Laboratories that purify DNA and proteins with magnetic beads often work in 50 ml tubes. They need a bench-top magnetic rack for two such tubes. It pulls the beads out of the liquid and holds them on the tube's wall while the liquid is pipetted or poured off. The user watches the liquid clear, then pours with one hand, the other holding the receiving vessel. The tubes must stay at whatever angle they are left to drain. Lifting a tube out frees its beads.

The tubes are bought: 29.3 mm across under the thread, narrowing to 28 above a 15 mm cone with a 5 mm tip, and 115 long with the cap. Caps are 34 to 35.5 across and 13 high. A full tube weighs 65 g.

The maker is a small producer of laboratory bench ware. It can pay for three moulds at most, assembles by hand and cannot magnetise anything itself.

| Target | Limit |
|---|---|
| Yearly volume | 2,000 |
| Works cost | €60 |
| Size without tubes | 210 x 75 x 140 mm high |
| Mass without tubes | 800 g |
| Sample | 5 to 50 ml |
| 2.8 micron beads, full tube | nine tenths gathered in 60 s |
| Front of tube in view, 5 to 40 ml | 90 degrees of its wall or more |
| Tilt with capped tubes | 120 degrees from upright or more |
| Push at the top edge to tilt | 3 N, without tipping the rack |
| Force to insert or remove a tube | 5 N, without lifting the rack; a full tube stays in at any angle |
| Hand leaning on top | 100 N |
| Stands loaded on a slope | 10 degrees |
| Use | 4 to 60 °C; wiped with soap or 70% ethanol |

The designer's answer:

**Getting the beads to the wall**

1. **Magnets flank each tube.** The tube's bore is about 27.5 mm. A single column behind it would leave the front beads that whole distance to travel, and would block the rear view. Columns on both sides halve the longest path to about 14 mm and leave front and rear clear for viewing and pouring.

2. **Eight stock blocks, 40 x 15 x 8 mm, N42.** They come magnetised through their thickness, since the maker can't do that. Two make an 80 mm column, north over south: the blocks then attract each other, and the field changes steeply at their junction. Facing columns show unlike poles across the tube. Blocks 12 mm thick would add 8 x 18 = 144 g and bring the rack to about 834 g, over the limit.

3. **Little between magnet and tube.** A 1.4 mm wall, 0.3 mm of pocket play and 0.3 mm of clearance round the tube put the magnets 2.0 mm from a 29.3 mm tube. Mild steel plates, 80 x 15 x 5 mm, back the columns; the inner two share one. The pitch follows: 2 x (16.65 + 8) + 5 = 54.3 mm. That leaves 18.8 mm between the widest caps for fingers.

**Pouring with one hand**

4. **The housing swings in a stand.** Tipping a whole rack at the mass limit means holding 800 + 130 = 930 g at an angle until the tubes drain. A stand carries that weight instead.

5. **The pivot is at mid-height.** Hinged at its foot, a housing of about 600 g would be out of balance by 0.6 x 9.81 x 51 = 300 N mm. At mid-height only the tubes count. The worst case is two capped tubes, each with about 37 g of water lying against its cap: an estimated 26 N mm.

6. **Sprung friction holds any angle.** Detents would give only fixed angles, and a plain tightened screw would lose its grip with the first wear. Here a spring at each end pushes a nut plate inward with 3.3 N/mm x 1.8 mm = 6 N. Through the screw this draws a boss onto the arm, and it also presses the housing on the plain bush's flange. With friction of 0.3, both ends give 2 x 6 x 0.3 x (6.5 + 5.75) = 44 N mm. Wear of 0.1 mm costs 0.33 N, about 6%.

7. **The bush is keyed.** Its 6.3 mm flats enter the housing by 3 mm, so swinging can't undo the screw. The nut plate has 1 mm to go to its stop; the spring is then 4 mm long, against 3.3 solid.

**A housing built round tube and magnets**

8. **Two like ABS halves, joined at an upright seam.** A one-piece housing would need deep cores, side actions for its windows and lids for its magnets. Two different halves would need a fourth mould. Like halves, with pins at one end and sockets at the other, need one. Polypropylene would shrug off ethanol, but it can't be solvent-cemented and is hard to paint.

9. **Sizes follow the contents.** The tube measures 102 mm from tip to cap. Its tip stands 3 mm above the housing's underside and the sleeve's rim 3 mm above its top, so the housing is 102 high. It is 44 thick over the wells, to clear the sleeves' beads, and 31 at the ends. Magnets, nut plates and springs bring the length to 150. Windows are 23.5 x 93.5 mm.

10. **A silicone sleeve grips, a conical seat centres.** The sleeve's 27 mm lip stretches over the tube. The cone lands in a seat 2 mm deep, over a 5 mm drain. Nothing else holds the tube, so it lifts clear of the magnets and its beads are free.

**A stand that stays down**

11. **A moulded ABS U, 185 x 65 mm.** The same U in 2 mm steel would weigh about 265 g against 85, and take the rack to 870 g. Aluminium would be light enough, but each stand would need cutting, bending, drilling and coating. The floor lies 65.5 mm below the pivot. The empty housing sweeps about 57 mm, so it turns right round for wiping.

**Making 2,000 a year**

- Housing half: injection moulded, opening at the seam. Walls 2.5, ribs 1.4, drafted from the seam; then painted silver, with seam and pivot pads masked.
- Stand: injection moulded, opening front to back, with two side cores for the pivot holes.
- Sleeve: compression moulded, with a bead shallow enough to strip off.
- Pivot bush: turned aluminium, flats milled, anodised.
- Backing and nut plates: sawn from stock flat bar, 15 x 5 steel and 12 x 5 brass.
- Pivot spring: coiled from 0.6 mm stainless wire.
- Bought: magnets, M3 x 25 button screws with locking patch, washers, flanged plain bushes 8 x 10 x 5.5, rubber feet.

**Order of assembly**

1. Lay one half face down in a non-magnetic fixture.
2. Check each magnet's pole, glue it to its plate, and glue the three stacks into their pockets.
3. Lay in nut plates and springs. The cradles are long enough for the springs to lie free.
4. Cement on the second half and clamp it. Fold the sleeves into the top.
5. Stick on the feet and press the plain bushes into the arms from inside.
6. Ease the housing between the flanges; the nominal gap is nil. Push in the pivot bushes.
7. Fit washers and screws. Turn each screw until its nut plate meets the stop, then back two turns.
8. Try the swing, trim the screws and load the tubes.

**Check against the brief**

- Works cost: not costed. Like halves, stock bar and stock magnets serve it, but parts, paint and handwork have yet to be priced against the €60.
- Yearly volume and moulds: met, with three moulds that each give 4,000 pieces a year at most.
- Size: met, 185 x 65 x 125.3 mm against 210 x 75 x 140.
- Mass: met, 690 g against 800.
- Bead time: missed. The estimate for a full tube is half the beads in 65 s and nine tenths in 4 minutes, still to be tested. One-micron beads of like make would take 2.8 x 2.8, or about eight, times as long. One minute needs about four times the pull, and blocks 12 mm thick already break the mass limit. Before release the buyer must therefore say whether four minutes will do, or how much more mass and cost a faster rack may have.
- Sample: to be tested at both ends of the range. The magnets reach from 8 to 88 mm above the tip. Of 5 ml, which stands about 18 mm deep, they flank only the upper 10 mm, and the top 10 mm of a full tube lies above them. Much smaller samples lie in the cone, away from the magnets. The beads' hold on the wall during pouring needs a test too.
- View: met, 2 x asin(11.75 / 14.65) = 107 degrees against 90. The window spans 2 to 96 mm above the tip; 5 to 40 ml reach 18 to 80.
- Tilt: met, 149 degrees either way against 120, before a cap meets the floor. No stop keeps open tubes from going too far; pouring trials must show whether the stand needs one.
- Staying at any angle: to be tested. The worst tubes need friction of 26 / (2 x 6 x 12.25) = 0.18; if there is less, the screws must be set tighter.
- Push: to be tested. Breaking away at about 50 N mm takes 1 N at the top edge, which tips with 120 N mm against 6.8 N x 25 mm = 169. The worst part-full tubes raise the push to about 1.5 N.
- Tube force: to be tested. The estimate is 3.5 N to remove a 29.3 mm tube. Lifting an end of the rack takes 6.77 x 68 / 95 = 4.85 N. A 29.7 mm tube may reach that and lift the rack; if so, the lip must be opened beyond 27 mm. A full tube upside down pulls with 0.065 x 9.81 = 0.64 N against an estimated grip of 3.3 N, so it should stay in.
- Leaning hand: missed, though the parts are strong enough. Over one end, nearly all 100 N falls on one arm; 10 mm of lever on a section 40 x 4.5 gives about 7 MPa, and ABS yields near 40. The pivot socket there sees 100 / (6.3 x 3) = 5 MPa. But friction, even with what the hand's own load adds in the bushes, holds the housing only while the hand bears within a millimetre or two of the axis; further forward or back, the housing swings away under it. Before release it must be given a lock that holds it upright under such a hand and that the pouring hand can free. At the housing's front edge the hand turns it with 100 x 22 = 2,200 N mm, fifty times the 44 N mm of sprung friction. Still to be worked out are where the lock catches, since the arms end 12 mm above the pivot and flare away from the housing below it, and how one hand both frees it and starts the swing. The model doesn't have this lock yet.
- Slope: met against 10 degrees. With the weight taken at the pivot's height, atan(25 / 71.3) = 19 degrees upright and atan(21.6 / 71.3) = 17 with the worst tubes tilted.
- Temperature: met; ABS and magnets bear 80 °C against the 60 asked. The rack can't be autoclaved.
- Wiping with soap or ethanol: to be tested on the paint, and on the bare ABS round the pressed-in bushes, which may crack under stress.

Two more points remain. At 120 degrees the tube's lip is only about 26 mm above the bench, so the user pours into a low dish or over the bench's edge. The buyer has still to be asked if that suits the receiving vessels; if not, the stand must grow, by 14 mm at most under the height limit. Free-standing tubes with a skirt land on the well's rounded corners, which centre them sideways; front to back only the sleeve does.

design.py (build123d, millimetres) builds the pieces and their assembly, and ends with product, the parts list, where each made piece names the folder of its shop programs. Its other words: bodies: what moves as one, the first standing still; joins: how the copies of a body hold; joints: a tree, each at 0 in the pose drawn; holds_by: the pair that keeps a setting, or hand, or load; loose: taken away before the rest moves; stops: copies that meet at the end of a range; springs: their two ends; order: each copy with the way it comes from, and how far; show: about six seconds of the product at work; comes_out: pulls right out; prop: only held or worked on; yearly: how many are made in a year; spec: the ratings, loads, sizes and flows of such a product.

FILE: design.py
"""Pivoting magnetic rack for two 50 ml tubes."""
import functools
import math

from build123d import *


UP, FROM_FOOT, ENDS = (Align.CENTER, Align.CENTER, Align.MIN), (Align.CENTER, Align.MIN), (-1, 1)

# Housing: two like halves that meet at the seam
LENGTH, HEIGHT, CORNER_R, EDGE_R = 150, 102, 5, 1.2
END_DEPTH, CREST_R, BLEND_R = 15.5, 22, 30  # from the seam: the flat ends, the swell round each tube, the hollow beside it
WELL_W, WELL_R, FLOOR_T = 29.9, 6, 5
WINDOW_W, WINDOW_H, WINDOW_R, WINDOW_EDGE_R, SILL = 23.5, 93.5, 6, 0.8, 0.4
SEAT_DEPTH = 2  # the tube's cone stands in the floor's hole, which centres it, stops it and drains the well
RELIEF_W = 23  # cores out the floor from below
RECESS_W = 39  # at the head of each well, clears the sleeve's bead
WALL, ROOM_R, DRAFT, RIB, RIB_DRAFT = 2.5, 0.8, 1, 1.4, 0.5
PIN_X, PIN_Y, PIN_D, PIN_L = 65.5, 40, 7, 4
INSIDE_L, INSIDE_H, FLOOR_Y = LENGTH - 2 * WALL, HEIGHT - 2 * WALL, FLOOR_T - HEIGHT / 2

# Magnets: a column on each side of each well, north over south, facing the unlike poles across the tube; steel backs them
MAGNET_L, MAGNET_W, MAGNET_T, BLOCKS = 40, 15, 8, 2
BACKING_T, SEATS = 5, 4
POCKET_PLAY, END_PLAY, GLUE_LINE = 0.3, 0.4, 0.2  # a side: beside, at the ends of and under a stack
COLUMN_L = BLOCKS * MAGNET_L
POCKET_H = COLUMN_L + 2 * END_PLAY
POLE_X = WELL_W / 2 + RIB + POCKET_PLAY  # from a tube's axis to the magnets
WELL_PITCH = 2 * (POLE_X + MAGNET_T) + BACKING_T
WELLS = [way * WELL_PITCH / 2 for way in ENDS]
BACKING_X = WELL_PITCH / 2 + POLE_X + MAGNET_T + BACKING_T / 2
CENTRE_POCKET, POCKET_START = (WELL_PITCH / 2 + way * (WELL_W / 2 + RIB) for way in ENDS)
POCKET_END = BACKING_X + BACKING_T / 2 + POCKET_PLAY

# Stand; a drop is measured down from the pivot's axis
STAND_L, STAND_W, STAND_DROP, BASE_T, ARM_T, STAND_EDGE_R = 185, 65, 70.5, 5, 4.5, 1.2
BEND_R, KINK_R, FLARE = 18, 3, 16.5
ARM_TOP, TIP_W, TIP_R, TIP_FALL = 12, 21, 5, 0.4
SHOULDER_W, SHOULDER_DROP, WAIST_W, WAIST_DROP, HIP_DROP, HIP_R = 32.5, 12, 28.5, 27.5, 58, 8
STAND_DRAFT = 0.5  # thins the wall from the middle toward both edges
FOOT_D, FOOT_H, FOOT_X, FOOT_Y = 10, 1, 68, 25
PIVOT_Z = STAND_DROP + FOOT_H - FOOT_Y * math.tan(math.radians(STAND_DRAFT))

# Pivot: a spring behind the housing's end wall pushes the sliding nut plate inward, so the screw draws the boss onto the arm
BOSS_D, BOSS_T, BUSH_CHAMFER = 16, 3.5, 0.3
WASHER_D, WASHER_T = 9, 0.8  # ISO 7093 M3
HEAD_D, HEAD_H, SOCKET_AF = 5.7, 1.65, 2  # ISO 7380 M3
SCREW_D, SCREW_L, SCREW_HOLE = 3, 25, 3.2
NUT_W, NUT_T, NUT_PLAY = 12, 5, 0.3  # square, so that the screw's locking patch can't turn it in the plastic
SPRING_D, SPRING_WIRE, SPRING_COILS, SPRING_FREE, SPRING_L = 5.2, 0.6, 3.5, 6.8, 5  # 3.3 N/mm, 6 N as fitted
TAKE_UP = 1  # two more turns land the nut plate on its stop, before the spring is solid, and lock the pivot
PIVOT_D, PLAIN_D, PLAIN_L, FLANGE_D, FLANGE_T = 8, 10, 5.5, 15, 1  # flanged plain bush
SPIGOT_D, KEY_AF, KEY_L, FIT, END_GAP = 7.95, 6.5, 3.6, 0.2, 0.4
WEB_T, END_PAD, PAD = 1.5, 0.9, 0.2  # the spring's seat; flat pads on the drafted housing and arm
WEB_X = INSIDE_L / 2 - WEB_T
NUT_X = WEB_X - SPRING_L
FLANGE_X = LENGTH / 2 + END_PAD
PAD_X = FLANGE_X + FLANGE_T
ARM_X = PAD_X + PAD + ARM_T
BOSS_X = ARM_X + PAD
BUSH_L = BOSS_X - INSIDE_L / 2 - END_GAP

# Clip sleeve
RIM_D, RIM_H = 33.5, 3
NECK_D, BEAD_D, BEAD_H, LEAD_IN = 32, 34.5, 1.2, 1
LIP_D, LIP_T, LIP_L = 27, 0.9, 3  # as moulded; in 70 Shore A it holds a tube of 29.3 with 3.3 N, of 28.2 with 1.5, of 29.7 with 4.8
TOP_Z = PIVOT_Z + HEIGHT / 2

# Tube 50: conical, 29.3 under the thread and 115 long with its cap
TUBE_D, TUBE_L, TUBE_LOW_D, CONE_H, TIP_D = 29.3, 115, 28, 15, 5
TICK_ML, TICK_H, TICK_DEPTH, TICK_ARC = 2.5, 0.4, 0.1, 40
CAP_D, CAP_H, CAP_RIB_H, DIMPLE_D = 34.5, 13, 0.4, 2
TUBE_WALL, TUBE_STRAIGHT, CAP_TOP, CAP_GAP = 0.9, 10, 1.2, 0.2
THREAD_D, THREAD_PITCH, CAP_TURNS = 31.5, 3, 2
THREAD_L = THREAD_PITCH * CAP_TURNS
TUBE_Z = PIVOT_Z + FLOOR_Y - SEAT_DEPTH + TUBE_L - CAP_H
SEAT_D = TIP_D + (TUBE_LOW_D - TIP_D) * SEAT_DEPTH / CONE_H


def drafted(sketch, plane, depth, angle):
    """A solid raised from the plane for each face of the sketch, its sides leaning in by the angle."""
    solids = []
    for face in sketch.faces():
        with BuildPart() as prism:
            extrude(plane * face, amount=depth, dir=plane.z_dir)
            draft([f for f in prism.faces() if abs(f.normal_at().dot(plane.z_dir)) < 0.5], plane, angle)
        solids.append(prism.part)
    return solids


def both_ends(x):
    """Two planes across the pivot's axis, facing outward."""
    return Plane.YZ.offset(x), (-Plane.YZ).offset(x)


def swell(inset=0):
    """All that lies behind the wavy face, or behind a surface inset from it."""
    angle = math.acos((END_DEPTH + BLEND_R) / (CREST_R + BLEND_R))
    crest, blend, flat = CREST_R - inset, BLEND_R + inset, END_DEPTH - inset
    x, run, dx, dz = WELL_PITCH / 2, (crest + blend) * math.sin(angle), crest * math.sin(angle), crest * math.cos(angle)
    with BuildPart() as solid:
        with BuildSketch(Plane.XZ):
            with BuildLine():
                Line((0, flat), (x - run, flat))
                RadiusArc((x - run, flat), (x - dx, dz), -blend)
                RadiusArc((x - dx, dz), (x + dx, dz), crest)
                RadiusArc((x + dx, dz), (x + run, flat), -blend)
                Polyline((x + run, flat), (LENGTH, flat), (LENGTH, -flat), (0, -flat))
                mirror(about=Plane.YZ)
            make_face()
        extrude(amount=HEIGHT, both=True)
    return solid.part


@functools.cache
def housing_body():
    """The outside of a half, with its windows sunk in. The seam is z = 0, and the tubes stand along y."""
    with BuildSketch() as outline:
        RectangleRounded(LENGTH, HEIGHT, CORNER_R)
    with BuildSketch() as windows:
        with Locations([(x, FLOOR_Y + SILL) for x in WELLS]):
            RectangleRounded(WINDOW_W, WINDOW_H, WINDOW_R, align=FROM_FOOT)
    with BuildPart() as body:
        add(drafted(outline.sketch, Plane.XY, CREST_R + 1, DRAFT))
        add(swell(), mode=Mode.INTERSECT)
        fillet(body.edges(Select.NEW), EDGE_R)
        add(drafted(windows.sketch, Plane.XY.offset(END_DEPTH - WALL), CREST_R, -DRAFT), mode=Mode.SUBTRACT)
        fillet(body.edges(Select.NEW), WINDOW_EDGE_R)
        with BuildSketch(*both_ends(FLANGE_X)):  # pads that rub on the plain bushes' flanges
            Circle(FLANGE_D / 2)
        extrude(amount=-2 * END_PAD)
        split(bisect_by=Plane.XY)
    return body.part


@functools.cache
def housing_room():
    """The hollow of a half, without its ribs."""
    with BuildSketch() as outline:
        RectangleRounded(INSIDE_L, INSIDE_H, CORNER_R - WALL)
    with BuildPart() as room:
        add(drafted(outline.sketch, Plane.XY, CREST_R, DRAFT))
        add(swell(WALL), mode=Mode.INTERSECT)
        fillet(room.edges(Select.NEW), ROOM_R)
    return room.part


def housing_ribs():
    """The wells' walls, and all else that stands inside a half."""
    ledge, nut_back, nut_stop, cradle_end = POCKET_H / 2 + RIB, POCKET_END + RIB, NUT_X + TAKE_UP, INSIDE_L / 2 + RIB
    rooms = ((nut_back, nut_stop, NUT_W + NUT_PLAY), (nut_stop, WEB_X, SPRING_D + NUT_PLAY))
    with BuildSketch() as plan:
        Rectangle(2 * (POCKET_END + RIB), 2 * ledge)  # frame round the magnets
        Rectangle(2 * POCKET_END, POCKET_H, mode=Mode.SUBTRACT)
        with Locations([(x, -(HEIGHT - WALL) / 2) for x in WELLS]):  # plinths under the wells
            Rectangle(RELIEF_W + 2 * RIB, FLOOR_T, align=FROM_FOOT)
        for wall, mode in ((RIB, Mode.ADD), (0, Mode.SUBTRACT)):  # wells: rounded foot, straight sides, recess at the head
            with Locations([(x, FLOOR_Y - wall) for x in WELLS]):
                RectangleRounded(WELL_W + 2 * wall, HEIGHT / 2, WELL_R + wall, align=FROM_FOOT, mode=mode)
            with Locations([(x, -HEIGHT / 4) for x in WELLS]):
                Rectangle(WELL_W + 2 * wall, HEIGHT / 4 + ledge, align=FROM_FOOT, mode=mode)
            with Locations([(x, ledge - wall) for x in WELLS]):
                Rectangle(RECESS_W + 2 * wall, INSIDE_H / 2 + RIB - ledge + wall, align=FROM_FOOT, mode=mode)
        with GridLocations(WEB_X + cradle_end, 0, 2, 1):  # webs behind the pivots' sockets
            Rectangle(cradle_end - WEB_X, NUT_W)
        for wall, mode in ((RIB, Mode.ADD), (0, Mode.SUBTRACT)):  # cradles for nut plate and spring
            for x0, x1, width in rooms:
                with GridLocations(x0 + x1, 0, 2, 1):
                    Rectangle(x1 - x0 + 2 * wall, width + 2 * wall, mode=mode)
        with Locations((-PIN_X, -PIN_Y), (-PIN_X, PIN_Y)):  # sockets for the other half's pins
            Circle(PIN_D / 2 + RIB)
            Circle(PIN_D / 2, mode=Mode.SUBTRACT)
    with BuildSketch() as pins:  # hollow, to leave no sink mark
        with Locations((PIN_X, -PIN_Y), (PIN_X, PIN_Y)):
            Circle((PIN_D - FIT) / 2)
            Circle(PIN_D / 2 - RIB, mode=Mode.SUBTRACT)
    with BuildSketch() as magnet_seats:
        for x0, x1 in ((-POCKET_END, -POCKET_START), (-CENTRE_POCKET, CENTRE_POCKET), (POCKET_START, POCKET_END)):
            with Locations(((x0 + x1) / 2, 0)), GridLocations(0, COLUMN_L / SEATS, 1, SEATS):
                Rectangle(x1 - x0 + RIB, RIB)
    levels = [(plan, 0), (pins, -PIN_L), (magnet_seats, MAGNET_W / 2 + GLUE_LINE)]
    for x0, x1, width in rooms:
        with BuildSketch() as runners:  # under nut plate and spring
            with GridLocations(x0 + x1 + RIB / 2, 0, 2, 1):
                Rectangle(x1 - x0 + RIB / 2, RIB)
        levels.append((runners, width / 2))
    with BuildPart() as ribs:
        for sketch, tip in levels:
            add(drafted(sketch.sketch, Plane.XY.offset(tip), CREST_R - tip, -RIB_DRAFT))
        add(swell(WALL / 2), mode=Mode.INTERSECT)
    return ribs.part


@functools.cache
def make_housing_half():
    with BuildSketch() as outline:
        with Locations([(x, -HEIGHT / 2) for x in WELLS]):
            RectangleRounded(RELIEF_W, 2 * (FLOOR_T - WALL), ROOM_R)
    with BuildPart() as reliefs:  # under the wells' floors
        add(drafted(outline.sketch, Plane.XY, CREST_R, DRAFT))
        add(swell(WALL), mode=Mode.INTERSECT)
    with BuildPart() as half:
        add(housing_body())
        add(housing_room(), mode=Mode.SUBTRACT)
        add(housing_ribs())
        add(reliefs.part, mode=Mode.SUBTRACT)
        with Locations([(x, (HEIGHT - WALL) / 2) for x in WELLS]):  # holes for the sleeves
            Cylinder(NECK_D / 2, 2 * WALL, rotation=(90, 0, 0), mode=Mode.SUBTRACT)
        with Locations([Location((x, FLOOR_Y, 0), (-90, 0, 0)) for x in WELLS]):  # seats for the tubes' cones
            CounterSinkHole(TIP_D / 2, SEAT_D / 2, FLOOR_T, 2 * math.degrees(math.atan2(TUBE_LOW_D - TIP_D, 2 * CONE_H)))
        with BuildSketch(*both_ends(INSIDE_L / 2)):  # keyed sockets for the pivot bushes
            Circle((SPIGOT_D + FIT) / 2)
            Rectangle(PLAIN_D, KEY_AF, mode=Mode.INTERSECT)
        extrude(amount=BUSH_L, mode=Mode.SUBTRACT)
        with Locations(*both_ends(NUT_X)):  # holes for the screws
            Cylinder((SCREW_HOLE + FIT) / 2, BUSH_L, align=UP, mode=Mode.SUBTRACT)
    return half.part


@functools.cache
def make_stand():
    """The pivot's axis is x."""
    flare = math.radians(FLARE)
    with BuildSketch() as profile:  # the U, from the front: outside, then inside
        with BuildLine():
            for inset, base in ((0, 0), (ARM_T, BASE_T)):
                r, arm = BEND_R - inset, ARM_X - inset
                floor = Vector(STAND_L / 2 - BEND_R, base - STAND_DROP)
                slope = floor + Vector(r * math.cos(flare), r + r * math.sin(flare))
                Line((0, floor.Y), floor)
                RadiusArc(floor, slope, -r)
                FilletPolyline(slope, (arm, slope.Y + (slope.X - arm) / math.tan(flare)), (arm, ARM_TOP + 1), radius=KINK_R + inset)
            Line((ARM_X - ARM_T, ARM_TOP + 1), (ARM_X, ARM_TOP + 1))
            mirror(about=Plane.YZ)
        make_face()
    with BuildPart() as stand:
        add(drafted(profile.sketch, Plane.XZ, STAND_W / 2 + 1, STAND_DRAFT))
        with BuildSketch(Plane.YZ) as outline:  # the arms, from the end
            tip, shoulder, hip = (-TIP_W / 2, ARM_TOP - TIP_FALL), (-SHOULDER_W / 2, -SHOULDER_DROP), (-STAND_W / 2, -HIP_DROP)
            with BuildLine():
                Polyline(hip, (-STAND_W / 2, -STAND_DROP - 1), (1, -STAND_DROP - 1), (1, ARM_TOP), tip, shoulder)
                ThreePointArc(shoulder, (-WAIST_W / 2, -WAIST_DROP), hip)
            make_face()
            for corner, r in ((tip, TIP_R), (shoulder, HIP_R), (hip, HIP_R)):
                fillet(outline.vertices().sort_by_distance(corner)[0], r)
        extrude(amount=STAND_L, both=True, mode=Mode.INTERSECT)
        fillet([e for e in stand.edges(Select.NEW) if e.center().Y < -0.1], STAND_EDGE_R)
        mirror(about=Plane.XZ)
        with Locations(*both_ends(PAD_X)):  # flat pads on both sides of each arm
            Cylinder(BOSS_D / 2, BOSS_X - PAD_X, align=UP)
        Cylinder(PLAIN_D / 2, STAND_L, rotation=(0, 90, 0), mode=Mode.SUBTRACT)
    return stand.part


def make_pivot_bush():
    """The boss stands on z = 0; the spigot below it runs in the plain bush and is keyed in the housing, free to slide."""
    with BuildPart() as bush:
        Cylinder(BOSS_D / 2, BOSS_T, align=UP)
        with Locations((0, 0, -BUSH_L)):
            Cylinder(SPIGOT_D / 2, BUSH_L, align=UP)
        rims = bush.edges().filter_by(GeomType.CIRCLE).sort_by(Axis.Z)
        chamfer([rims[0], rims[-1]], BUSH_CHAMFER)
        Hole(SCREW_HOLE / 2)
        with Locations((0, 0, -BUSH_L)), GridLocations(0, KEY_AF - FIT + PIVOT_D, 1, 2):  # two flats
            Box(PIVOT_D, PIVOT_D, KEY_L, align=UP, mode=Mode.SUBTRACT)
    return bush.part


def make_plain_bush():
    """Its flange seats on z = 0."""
    with BuildPart() as bush:
        with Locations((0, 0, FLANGE_T - PLAIN_L)):
            Cylinder(PLAIN_D / 2, PLAIN_L, align=UP)
        chamfer(bush.edges().sort_by(Axis.Z)[0], BUSH_CHAMFER)
        Cylinder(FLANGE_D / 2, FLANGE_T, align=UP)
        Hole(PIVOT_D / 2)
    return bush.part


def make_pivot_spring():
    with BuildPart() as spring:
        Cylinder(SPRING_D / 2, SPRING_L, align=UP)
        Hole(SPRING_D / 2 - SPRING_WIRE)
    return spring.part


def make_clip_sleeve():
    """A grommet in the housing's top, z = 0, which folds to go in or come out; the tube stretches the conical lip below its bead."""
    bore, foot = WELL_W / 2, -WALL - BEAD_H
    with BuildPart() as sleeve:
        with BuildSketch(Plane.XZ):
            Polygon((bore, foot), (LIP_D / 2, foot - LIP_L), (LIP_D / 2 + LIP_T, foot - LIP_L), (bore + LIP_T, foot), (BEAD_D / 2 - BEAD_H / 2, foot),
                    (BEAD_D / 2, foot + BEAD_H / 2), (BEAD_D / 2, -WALL), (NECK_D / 2, -WALL), (NECK_D / 2, 0), (RIM_D / 2, 0), (RIM_D / 2, RIM_H),
                    (bore + LEAD_IN, RIM_H), (bore, RIM_H - LEAD_IN), align=None)
        revolve()
    return sleeve.part


def make_nut_plate():
    """The spring bears on z = 0."""
    with BuildPart() as plate:
        with Locations((0, 0, -NUT_T)):
            Box(NUT_W, NUT_W, NUT_T, align=UP)
        Hole(SCREW_D / 2)
    return plate.part


def make_backing_plate():
    with BuildPart() as plate:
        Box(BACKING_T, MAGNET_W, COLUMN_L)
    return plate.part


def make_magnet():
    with BuildPart() as magnet:
        Box(MAGNET_T, MAGNET_W, MAGNET_L)
        chamfer(magnet.edges(), 0.3)
    return magnet.part


def make_pivot_screw():
    with BuildPart() as screw:
        with BuildSketch(Plane.XZ):
            with BuildLine():
                crown, brim = (0.65 * SOCKET_AF, HEAD_H), (HEAD_D / 2, 0.3)
                Polyline(crown, (0, HEAD_H), (0, -SCREW_L), (SCREW_D / 2, -SCREW_L), (SCREW_D / 2, 0), (HEAD_D / 2, 0), brim)
                RadiusArc(brim, crown, -SCREW_D)
            make_face()
        revolve()
        chamfer(screw.edges().sort_by(Axis.Z)[0], 0.35)
        with BuildSketch(Plane.XY.offset(HEAD_H)):
            RegularPolygon(SOCKET_AF / 2, 6, major_radius=False)
        extrude(amount=-0.6 * SOCKET_AF, mode=Mode.SUBTRACT)
    return screw.part


def make_washer():
    with BuildPart() as washer:
        Cylinder(WASHER_D / 2, WASHER_T, align=UP)
        Hole(SCREW_HOLE / 2)
    return washer.part


def make_foot():
    with BuildPart() as foot:
        with Locations((0, 0, -FOOT_H)):
            Cone(0.42 * FOOT_D, FOOT_D / 2, FOOT_H, align=UP)
    return foot.part


def make_tube():
    """The foot of its thread is z = 0."""
    tip, mouth, w = CAP_H - TUBE_L, CAP_H - CAP_TOP, TUBE_WALL
    low, high, shoulder = TUBE_LOW_D / 2, TUBE_D / 2, tip + CONE_H
    cone_mm3, bore_mm2 = math.pi * CONE_H * (low - w) * (low - w + TIP_D / 2) / 3, math.pi * ((low + high) / 2 - w) ** 2
    with BuildPart() as tube:
        with BuildSketch(Plane.XZ):
            Polygon((0, tip), (TIP_D / 2, tip), (low, shoulder), (high, -TUBE_STRAIGHT), (high, 0), (THREAD_D / 2, 0), (THREAD_D / 2, THREAD_L), (high, THREAD_L),
                    (high, mouth), (high - w, mouth), (high - w, -TUBE_STRAIGHT), (low - w, shoulder + w / 3), (TIP_D / 2 - w / 2, tip + w), (0, tip + w), align=None)
        revolve()
        with BuildSketch(Plane.XZ.rotated((0, 0, -1.5 * TICK_ARC))):  # the scale, 5 to 50 ml
            for k in range(2, 21):
                z = shoulder + (1000 * k * TICK_ML - cone_mm3) / bore_mm2
                with Locations((min(high, low + (high - low) * (z - shoulder) / (-TUBE_STRAIGHT - shoulder)), z)):
                    Rectangle(2 * TICK_DEPTH, TICK_H)
        revolve(revolution_arc=TICK_ARC, mode=Mode.SUBTRACT)
    return tube.part


def make_cap(ribs, rib_w, rib_top, edge_r):
    """Its ceiling seals on the tube's mouth, with the skirt just clear of the sleeve."""
    r, root = CAP_D / 2, CAP_D / 2 - 3 * CAP_RIB_H
    with BuildPart() as rib:
        with BuildSketch(Plane.XZ):
            Polygon((root, 1), (r, 1), (r, rib_top - edge_r), (root, rib_top), align=None)
        extrude(amount=rib_w / 2, both=True)
    with BuildPart() as cap:
        with Locations((0, 0, CAP_GAP)):
            Cylinder(r - CAP_RIB_H, CAP_H - CAP_GAP, align=UP)
        fillet(cap.edges().sort_by(Axis.Z)[-1], edge_r)
        with PolarLocations(0, ribs):
            add(rib.part)
        Cylinder(THREAD_D / 2, CAP_H - CAP_TOP, align=UP, mode=Mode.SUBTRACT)
        with Locations((0, 0, CAP_H)):
            Hole(DIMPLE_D / 2, CAP_TOP / 6)
    return cap.part


def on_pivot(x, way):
    """A place on the pivot's axis at the left or right end, with z pointing outward."""
    return Location((way * x, 0, PIVOT_Z), (0, way * 90, 0))


if __name__ == "__main__":
    half, sleeve, bush, plate, tube = make_housing_half(), make_clip_sleeve(), make_pivot_bush(), make_backing_plate(), make_tube()
    magnet, foot, screw, washer = make_magnet(), make_foot(), make_pivot_screw(), make_washer()
    nut, spring, plain = make_nut_plate(), make_pivot_spring(), make_plain_bush()
    poles = [(x + way * (POLE_X + MAGNET_T / 2), 0, PIVOT_Z + (k + 0.5) * MAGNET_L - COLUMN_L / 2) for x in WELLS for way in ENDS for k in range(BLOCKS)]
    assembly = Compound(children=[
        Location((0, 0, PIVOT_Z)) * make_stand(),  # Stand-1
        *[Location((a * FOOT_X, b * FOOT_Y, FOOT_H)) * foot for a in ENDS for b in ENDS],  # Foot
        Location((0, 0, PIVOT_Z), (90, 180, 0)) * half,  # Housing half-1
        Location((0, 0, PIVOT_Z), (90, 0, 0)) * half,  # Housing half-2
        *[Location((x, 0, PIVOT_Z)) * plate for x in (-BACKING_X, 0, BACKING_X)],  # Backing plate
        *[Location(at) * magnet for at in poles],  # Magnet
        *[Location((x, 0, TOP_Z)) * sleeve for x in WELLS],  # Clip sleeve
        *[on_pivot(NUT_X, way) * nut for way in ENDS],  # Nut plate
        *[on_pivot(NUT_X, way) * spring for way in ENDS],  # Pivot spring
        *[on_pivot(-PAD_X, -way) * plain for way in ENDS],  # Plain bush
        *[on_pivot(BOSS_X, way) * bush for way in ENDS],  # Pivot bush
        *[on_pivot(BOSS_X + BOSS_T, way) * washer for way in ENDS],  # Washer
        *[on_pivot(BOSS_X + BOSS_T + WASHER_T, way) * screw for way in ENDS],  # Pivot screw
        *[Location((x, 0, TUBE_Z)) * tube for x in WELLS],  # Tube
        Location((WELLS[0], 0, TUBE_Z)) * make_cap(ribs=60, rib_w=0.9, rib_top=11, edge_r=1.5),  # Turquoise cap-1
        Location((WELLS[1], 0, TUBE_Z)) * make_cap(ribs=36, rib_w=1.6, rib_top=12.8, edge_r=2),  # Orange cap-1
    ])


def copies(name, count):
    return [f"{name}-{n + 1}" for n in range(count)]


SWING, POUR = 149, 115  # degrees: the caps meet the stand; the tubes drain
LIFT, LOOSE, UNSCREW = TUBE_L - CAP_H + 3, 90, 360 * CAP_TURNS
PUSH_X, PUSH_Z = 66, PIVOT_Z + 40  # a finger swings the housing by an upper corner
CAPS = ["Turquoise cap-1", "Orange cap-1"]
PLATE_MAGNETS = {1: (1, 2), 2: (3, 4, 5, 6), 3: (7, 8)}
THREAD = {"d": THREAD_D, "pitch": THREAD_PITCH, "from": [0, 0, CAP_GAP], "to": [0, 0, THREAD_L]}
STAINLESS = {"material": "stainless steel 304", "finish": "stainless steel"}
TUBE_GRIP = {"grip": CAPS[0], "at": [WELLS[0], -CAP_D / 2, TUBE_Z + CAP_H / 2], "hold": "Housing half-2", "by": [["Clip sleeve-1", "Tube-1"]], "source": "worked"}
CAP_GRIP = {**TUBE_GRIP, "hold": "Tube-1", "by": [[CAPS[0], "Tube-1"]]}
LOOSE_GRIP = {**CAP_GRIP, "hold": "Housing half-2"}  # the sleeve holds the tube against 45 N mm
FRONT_PUSH = {"grip": "Housing half-2", "at": [PUSH_X, -END_DEPTH, PUSH_Z], "hold": "Stand-1", "source": "worked",
              "by": [*copies("Pivot spring", 2), *(pair for n in (1, 2) for pair in ([f"Plain bush-{n}", "Housing half-1"], [f"Pivot bush-{n}", "Stand-1"]))]}
REAR_PUSH = {**FRONT_PUSH, "grip": "Housing half-1", "at": [PUSH_X, END_DEPTH, PUSH_Z]}

product = {
    "name": "Pivoting magnetic rack for two 50 ml tubes",
    "yearly": 2000,
    "pieces": {
        "Stand": {"folder": "stand", "material": "ABS", "finish": "#484848 plastic"},
        "Housing half": {"folder": "housing_half", "material": "ABS", "finish": "#d3d6da silver paint"},
        "Clip sleeve": {"folder": "clip_sleeve", "material": "silicone", "finish": "#f1f0ea plastic"},
        "Pivot bush": {"folder": "pivot_bush", "material": "aluminium 6061-T6", "finish": "#444444 anodised"},
        "Nut plate": {"folder": "nut_plate", "material": "brass C360", "finish": "brass",
                      "threads": [{"male": False, "d": SCREW_D, "pitch": 0.5, "from": [0, 0, 0], "to": [0, 0, -NUT_T]}]},
        "Pivot spring": {"folder": "pivot_spring", **STAINLESS},
        "Backing plate": {"folder": "backing_plate", "material": "mild steel S235", "finish": "zinc steel"},
        "Magnet": {"bought": "neodymium block magnet N42, 40 x 15 x 8, magnetised through its thickness", "material": "NdFeB", "finish": "nickel", "grams": 36},
        "Pivot screw": {"bought": f"ISO7380 M{SCREW_D}x{SCREW_L}", **STAINLESS},  # bought with a nylon locking patch on its thread
        "Washer": {"bought": "large washer ISO7093 M3, 9 x 0.8, stainless", "grams": 0.35, **STAINLESS},
        "Plain bush": {"bought": "flanged plain bush 8 x 10 x 5.5, flange 15, plastic", "material": "filled pa6 with solid lubricant", "finish": "dark grey plastic", "grams": 0.37},
        "Foot": {"bought": f"FOOT {FOOT_D}x{FOOT_H}", "finish": "black rubber"},
        "Tube": {"bought": "conical centrifuge tube 50 ml", "material": "PP medical", "finish": "clear", "grams": 10, "prop": True, "threads": [{"male": True, **THREAD}]},
        "Turquoise cap": {"bought": "screw cap for 50 ml tube, fine ribs", "material": "HDPE", "finish": "#2fdcd0 plastic", "grams": 3, "prop": True, "threads": [{"male": False, **THREAD}]},
        "Orange cap": {"bought": "screw cap for 50 ml tube, coarse ribs", "material": "HDPE", "finish": "#ff6a10 plastic", "grams": 3, "prop": True, "threads": [{"male": False, **THREAD}]},
    },
    "bodies": {
        "stand": ["Stand-1", *copies("Foot", 4), *copies("Plain bush", 2)],
        "housing": [*(c for name in ("Housing half", "Clip sleeve", "Nut plate", "Pivot spring", "Pivot bush", "Washer", "Pivot screw") for c in copies(name, 2)),
                    *copies("Backing plate", 3), *copies("Magnet", 8)],
        "tube 1": ["Tube-1"], "tube 2": ["Tube-2"], "cap 1": [CAPS[0]], "cap 2": [CAPS[1]],
    },
    "joins": [
        ["Housing half-1", "Housing half-2", "glue"],  # solvent cement on the seam and on the ribs, which shuts the magnets off from spills
        *([f"Magnet-{m}", f"Backing plate-{p}", "glue"] for p, magnets in PLATE_MAGNETS.items() for m in magnets),
        *([plate, "Housing half-1", "glue"] for plate in copies("Backing plate", 3)),
        *([foot, "Stand-1", "glue"] for foot in copies("Foot", 4)),
        *([bush, "Stand-1", "press"] for bush in copies("Plain bush", 2)),
    ],
    "joints": [
        {"name": "tilt", "type": "hinge", "on": "stand", "moves": "housing", "at": [0, 0, PIVOT_Z], "axis": [1, 0, 0], "range": [-SWING, SWING],  # with capped tubes; empty, it turns all round
         "holds_by": ["Pivot bush-1", "Stand-1"]},  # both pivots rub alike, here and at the flange
        *({"name": f"lift {n}", "type": "slide", "on": "housing", "moves": f"tube {n}", "at": [x, 0, TUBE_Z], "axis": [0, 0, 1], "range": [0, TUBE_L + CAP_H],
           "loose": True, "holds_by": [f"Clip sleeve-{n}", f"Tube-{n}"]} for n, x in enumerate(WELLS, 1)),  # the tubes stay in their sleeves while it tilts
        *({"name": f"unscrew {n}", "type": "screw", "on": f"tube {n}", "moves": f"cap {n}", "at": [x, 0, TUBE_Z], "axis": [0, 0, 1], "pitch": THREAD_PITCH,
           "range": [0, 360 * CAP_H / THREAD_PITCH], "comes_out": True} for n, x in enumerate(WELLS, 1)),  # free after two turns, the cap is then only lifted
    ],
    "stops": [{"joint": "tilt", "at": way * SWING, "between": [CAPS[1], "Stand-1"]} for way in ENDS],  # either cap meets the stand's floor
    "springs": [{"copy": f"Pivot spring-{n}", "from": ["housing", [way * NUT_X, 0, PIVOT_Z]], "to": ["housing", [way * WEB_X, 0, PIVOT_Z]]} for n, way in enumerate(ENDS, 1)],
    "order": [
        *({"group": f"column {p}", "steps": [{"put": [f"Backing plate-{p}"]}, *({"put": [f"Magnet-{m}"], "from": [0, -1, 0], "travel": 20} for m in magnets)]}
          for p, magnets in PLATE_MAGNETS.items()),
        {"group": "housing", "steps": [
            {"put": ["Housing half-1"]},
            *({"put": [f"@column {p}"], "from": [0, -1, 0], "travel": 25} for p in PLATE_MAGNETS),
            {"put": copies("Nut plate", 2), "from": [0, -1, 0], "travel": 15},
            {"put": copies("Pivot spring", 2), "from": [0, -1, 0], "travel": 15},
            {"put": ["Housing half-2"], "from": [0, -1, 0], "travel": 30},
            {"put": copies("Clip sleeve", 2), "from": [0, 0, 1], "travel": 15}]},
        {"put": ["Stand-1"]},
        {"put": copies("Foot", 4), "from": [0, 0, -1], "travel": 10},
        *({"put": [f"Plain bush-{n}"], "from": [-way, 0, 0], "travel": 10} for n, way in enumerate(ENDS, 1)),
        {"put": ["@housing"], "from": [0, 0, 1], "travel": 80},
        *(step for n, way in enumerate(ENDS, 1) for step in (
            {"put": [f"Pivot bush-{n}"], "from": [way, 0, 0], "travel": 25},
            {"put": [f"Washer-{n}"], "from": [way, 0, 0], "travel": 10},
            {"put": [f"Pivot screw-{n}"], "from": [way, 0, 0], "travel": 35})),
        {"put": copies("Tube", 2), "from": [0, 0, 1], "travel": 110},
        {"put": CAPS, "from": [0, 0, 1], "travel": 20},
    ],
    "show": [
        {"move": {"lift 1": LIFT, "lift 2": LIFT}, "seconds": 1}, {"move": {"lift 1": 0}, "seconds": 0.8}, {"move": {"lift 2": 0}, "seconds": 0.8},
        {"move": {"tilt": POUR}, "seconds": 2}, {"move": {"tilt": 0}, "seconds": 1.5},
    ],
    "spec": {
        "size": [STAND_L, STAND_W, None], "grams": 690,
        "mates": [["Housing half-1", "tube 50 hole"], ["Tube-1", "tube 50"]],
        "wetted": [*copies("Tube", 2), *CAPS], "meets": ["water", "ethanol"], "range_c": [4, 80],
        "loads": [{"on": "Housing half-2", "newtons": 100, "way": [0, 0, -1], "at": [0, -1, TOP_Z]}],  # a hand leans on it
        "acts": [
            {"act": "screw cap off", "joint": "unscrew 1", "from": 0, "to": LOOSE, **CAP_GRIP, "curve": [[0, 250], [30, 60], [LOOSE, 15]]},  # off its seal, with the tube in the hand
            {"act": "tube into hole", "joint": "lift 1", "from": LIFT, "to": 0, **TUBE_GRIP, "curve": [[LIFT, -0.1], [80, -0.1], [77, 1.1], [5, 3.2], [0, 3.2]]},
            {"act": "spin the loose cap away", "joint": "unscrew 1", "from": LOOSE, "to": UNSCREW, **LOOSE_GRIP, "curve": [[LOOSE, 15], [UNSCREW, 10]]},
            {"act": "swing to pour", "joint": "tilt", "from": 0, "to": POUR, **REAR_PUSH, "curve": [[0, 1.2], [3, 1], [POUR, 0.9]]},
            {"act": "swing upright", "joint": "tilt", "from": POUR, "to": 0, **FRONT_PUSH, "curve": [[POUR, 1.3], [POUR - 3, 1.1], [0, 1]]},
            {"act": "spin the loose cap back", "joint": "unscrew 1", "from": UNSCREW, "to": LOOSE, **LOOSE_GRIP, "curve": [[UNSCREW, 10], [LOOSE, 15]]},
            {"act": "tube from hole", "joint": "lift 1", "from": 0, "to": LIFT, **TUBE_GRIP, "curve": [[0, 3.5], [5, 3.4], [77, 1.3], [80, 0.1], [LIFT, 0.1]]},
            {"act": "screw cap on", "joint": "unscrew 1", "from": LOOSE, "to": 0, **CAP_GRIP, "curve": [[LOOSE, 15], [30, 120], [0, 500]]},  # onto its seal, with the tube in the hand
        ],
    },
}
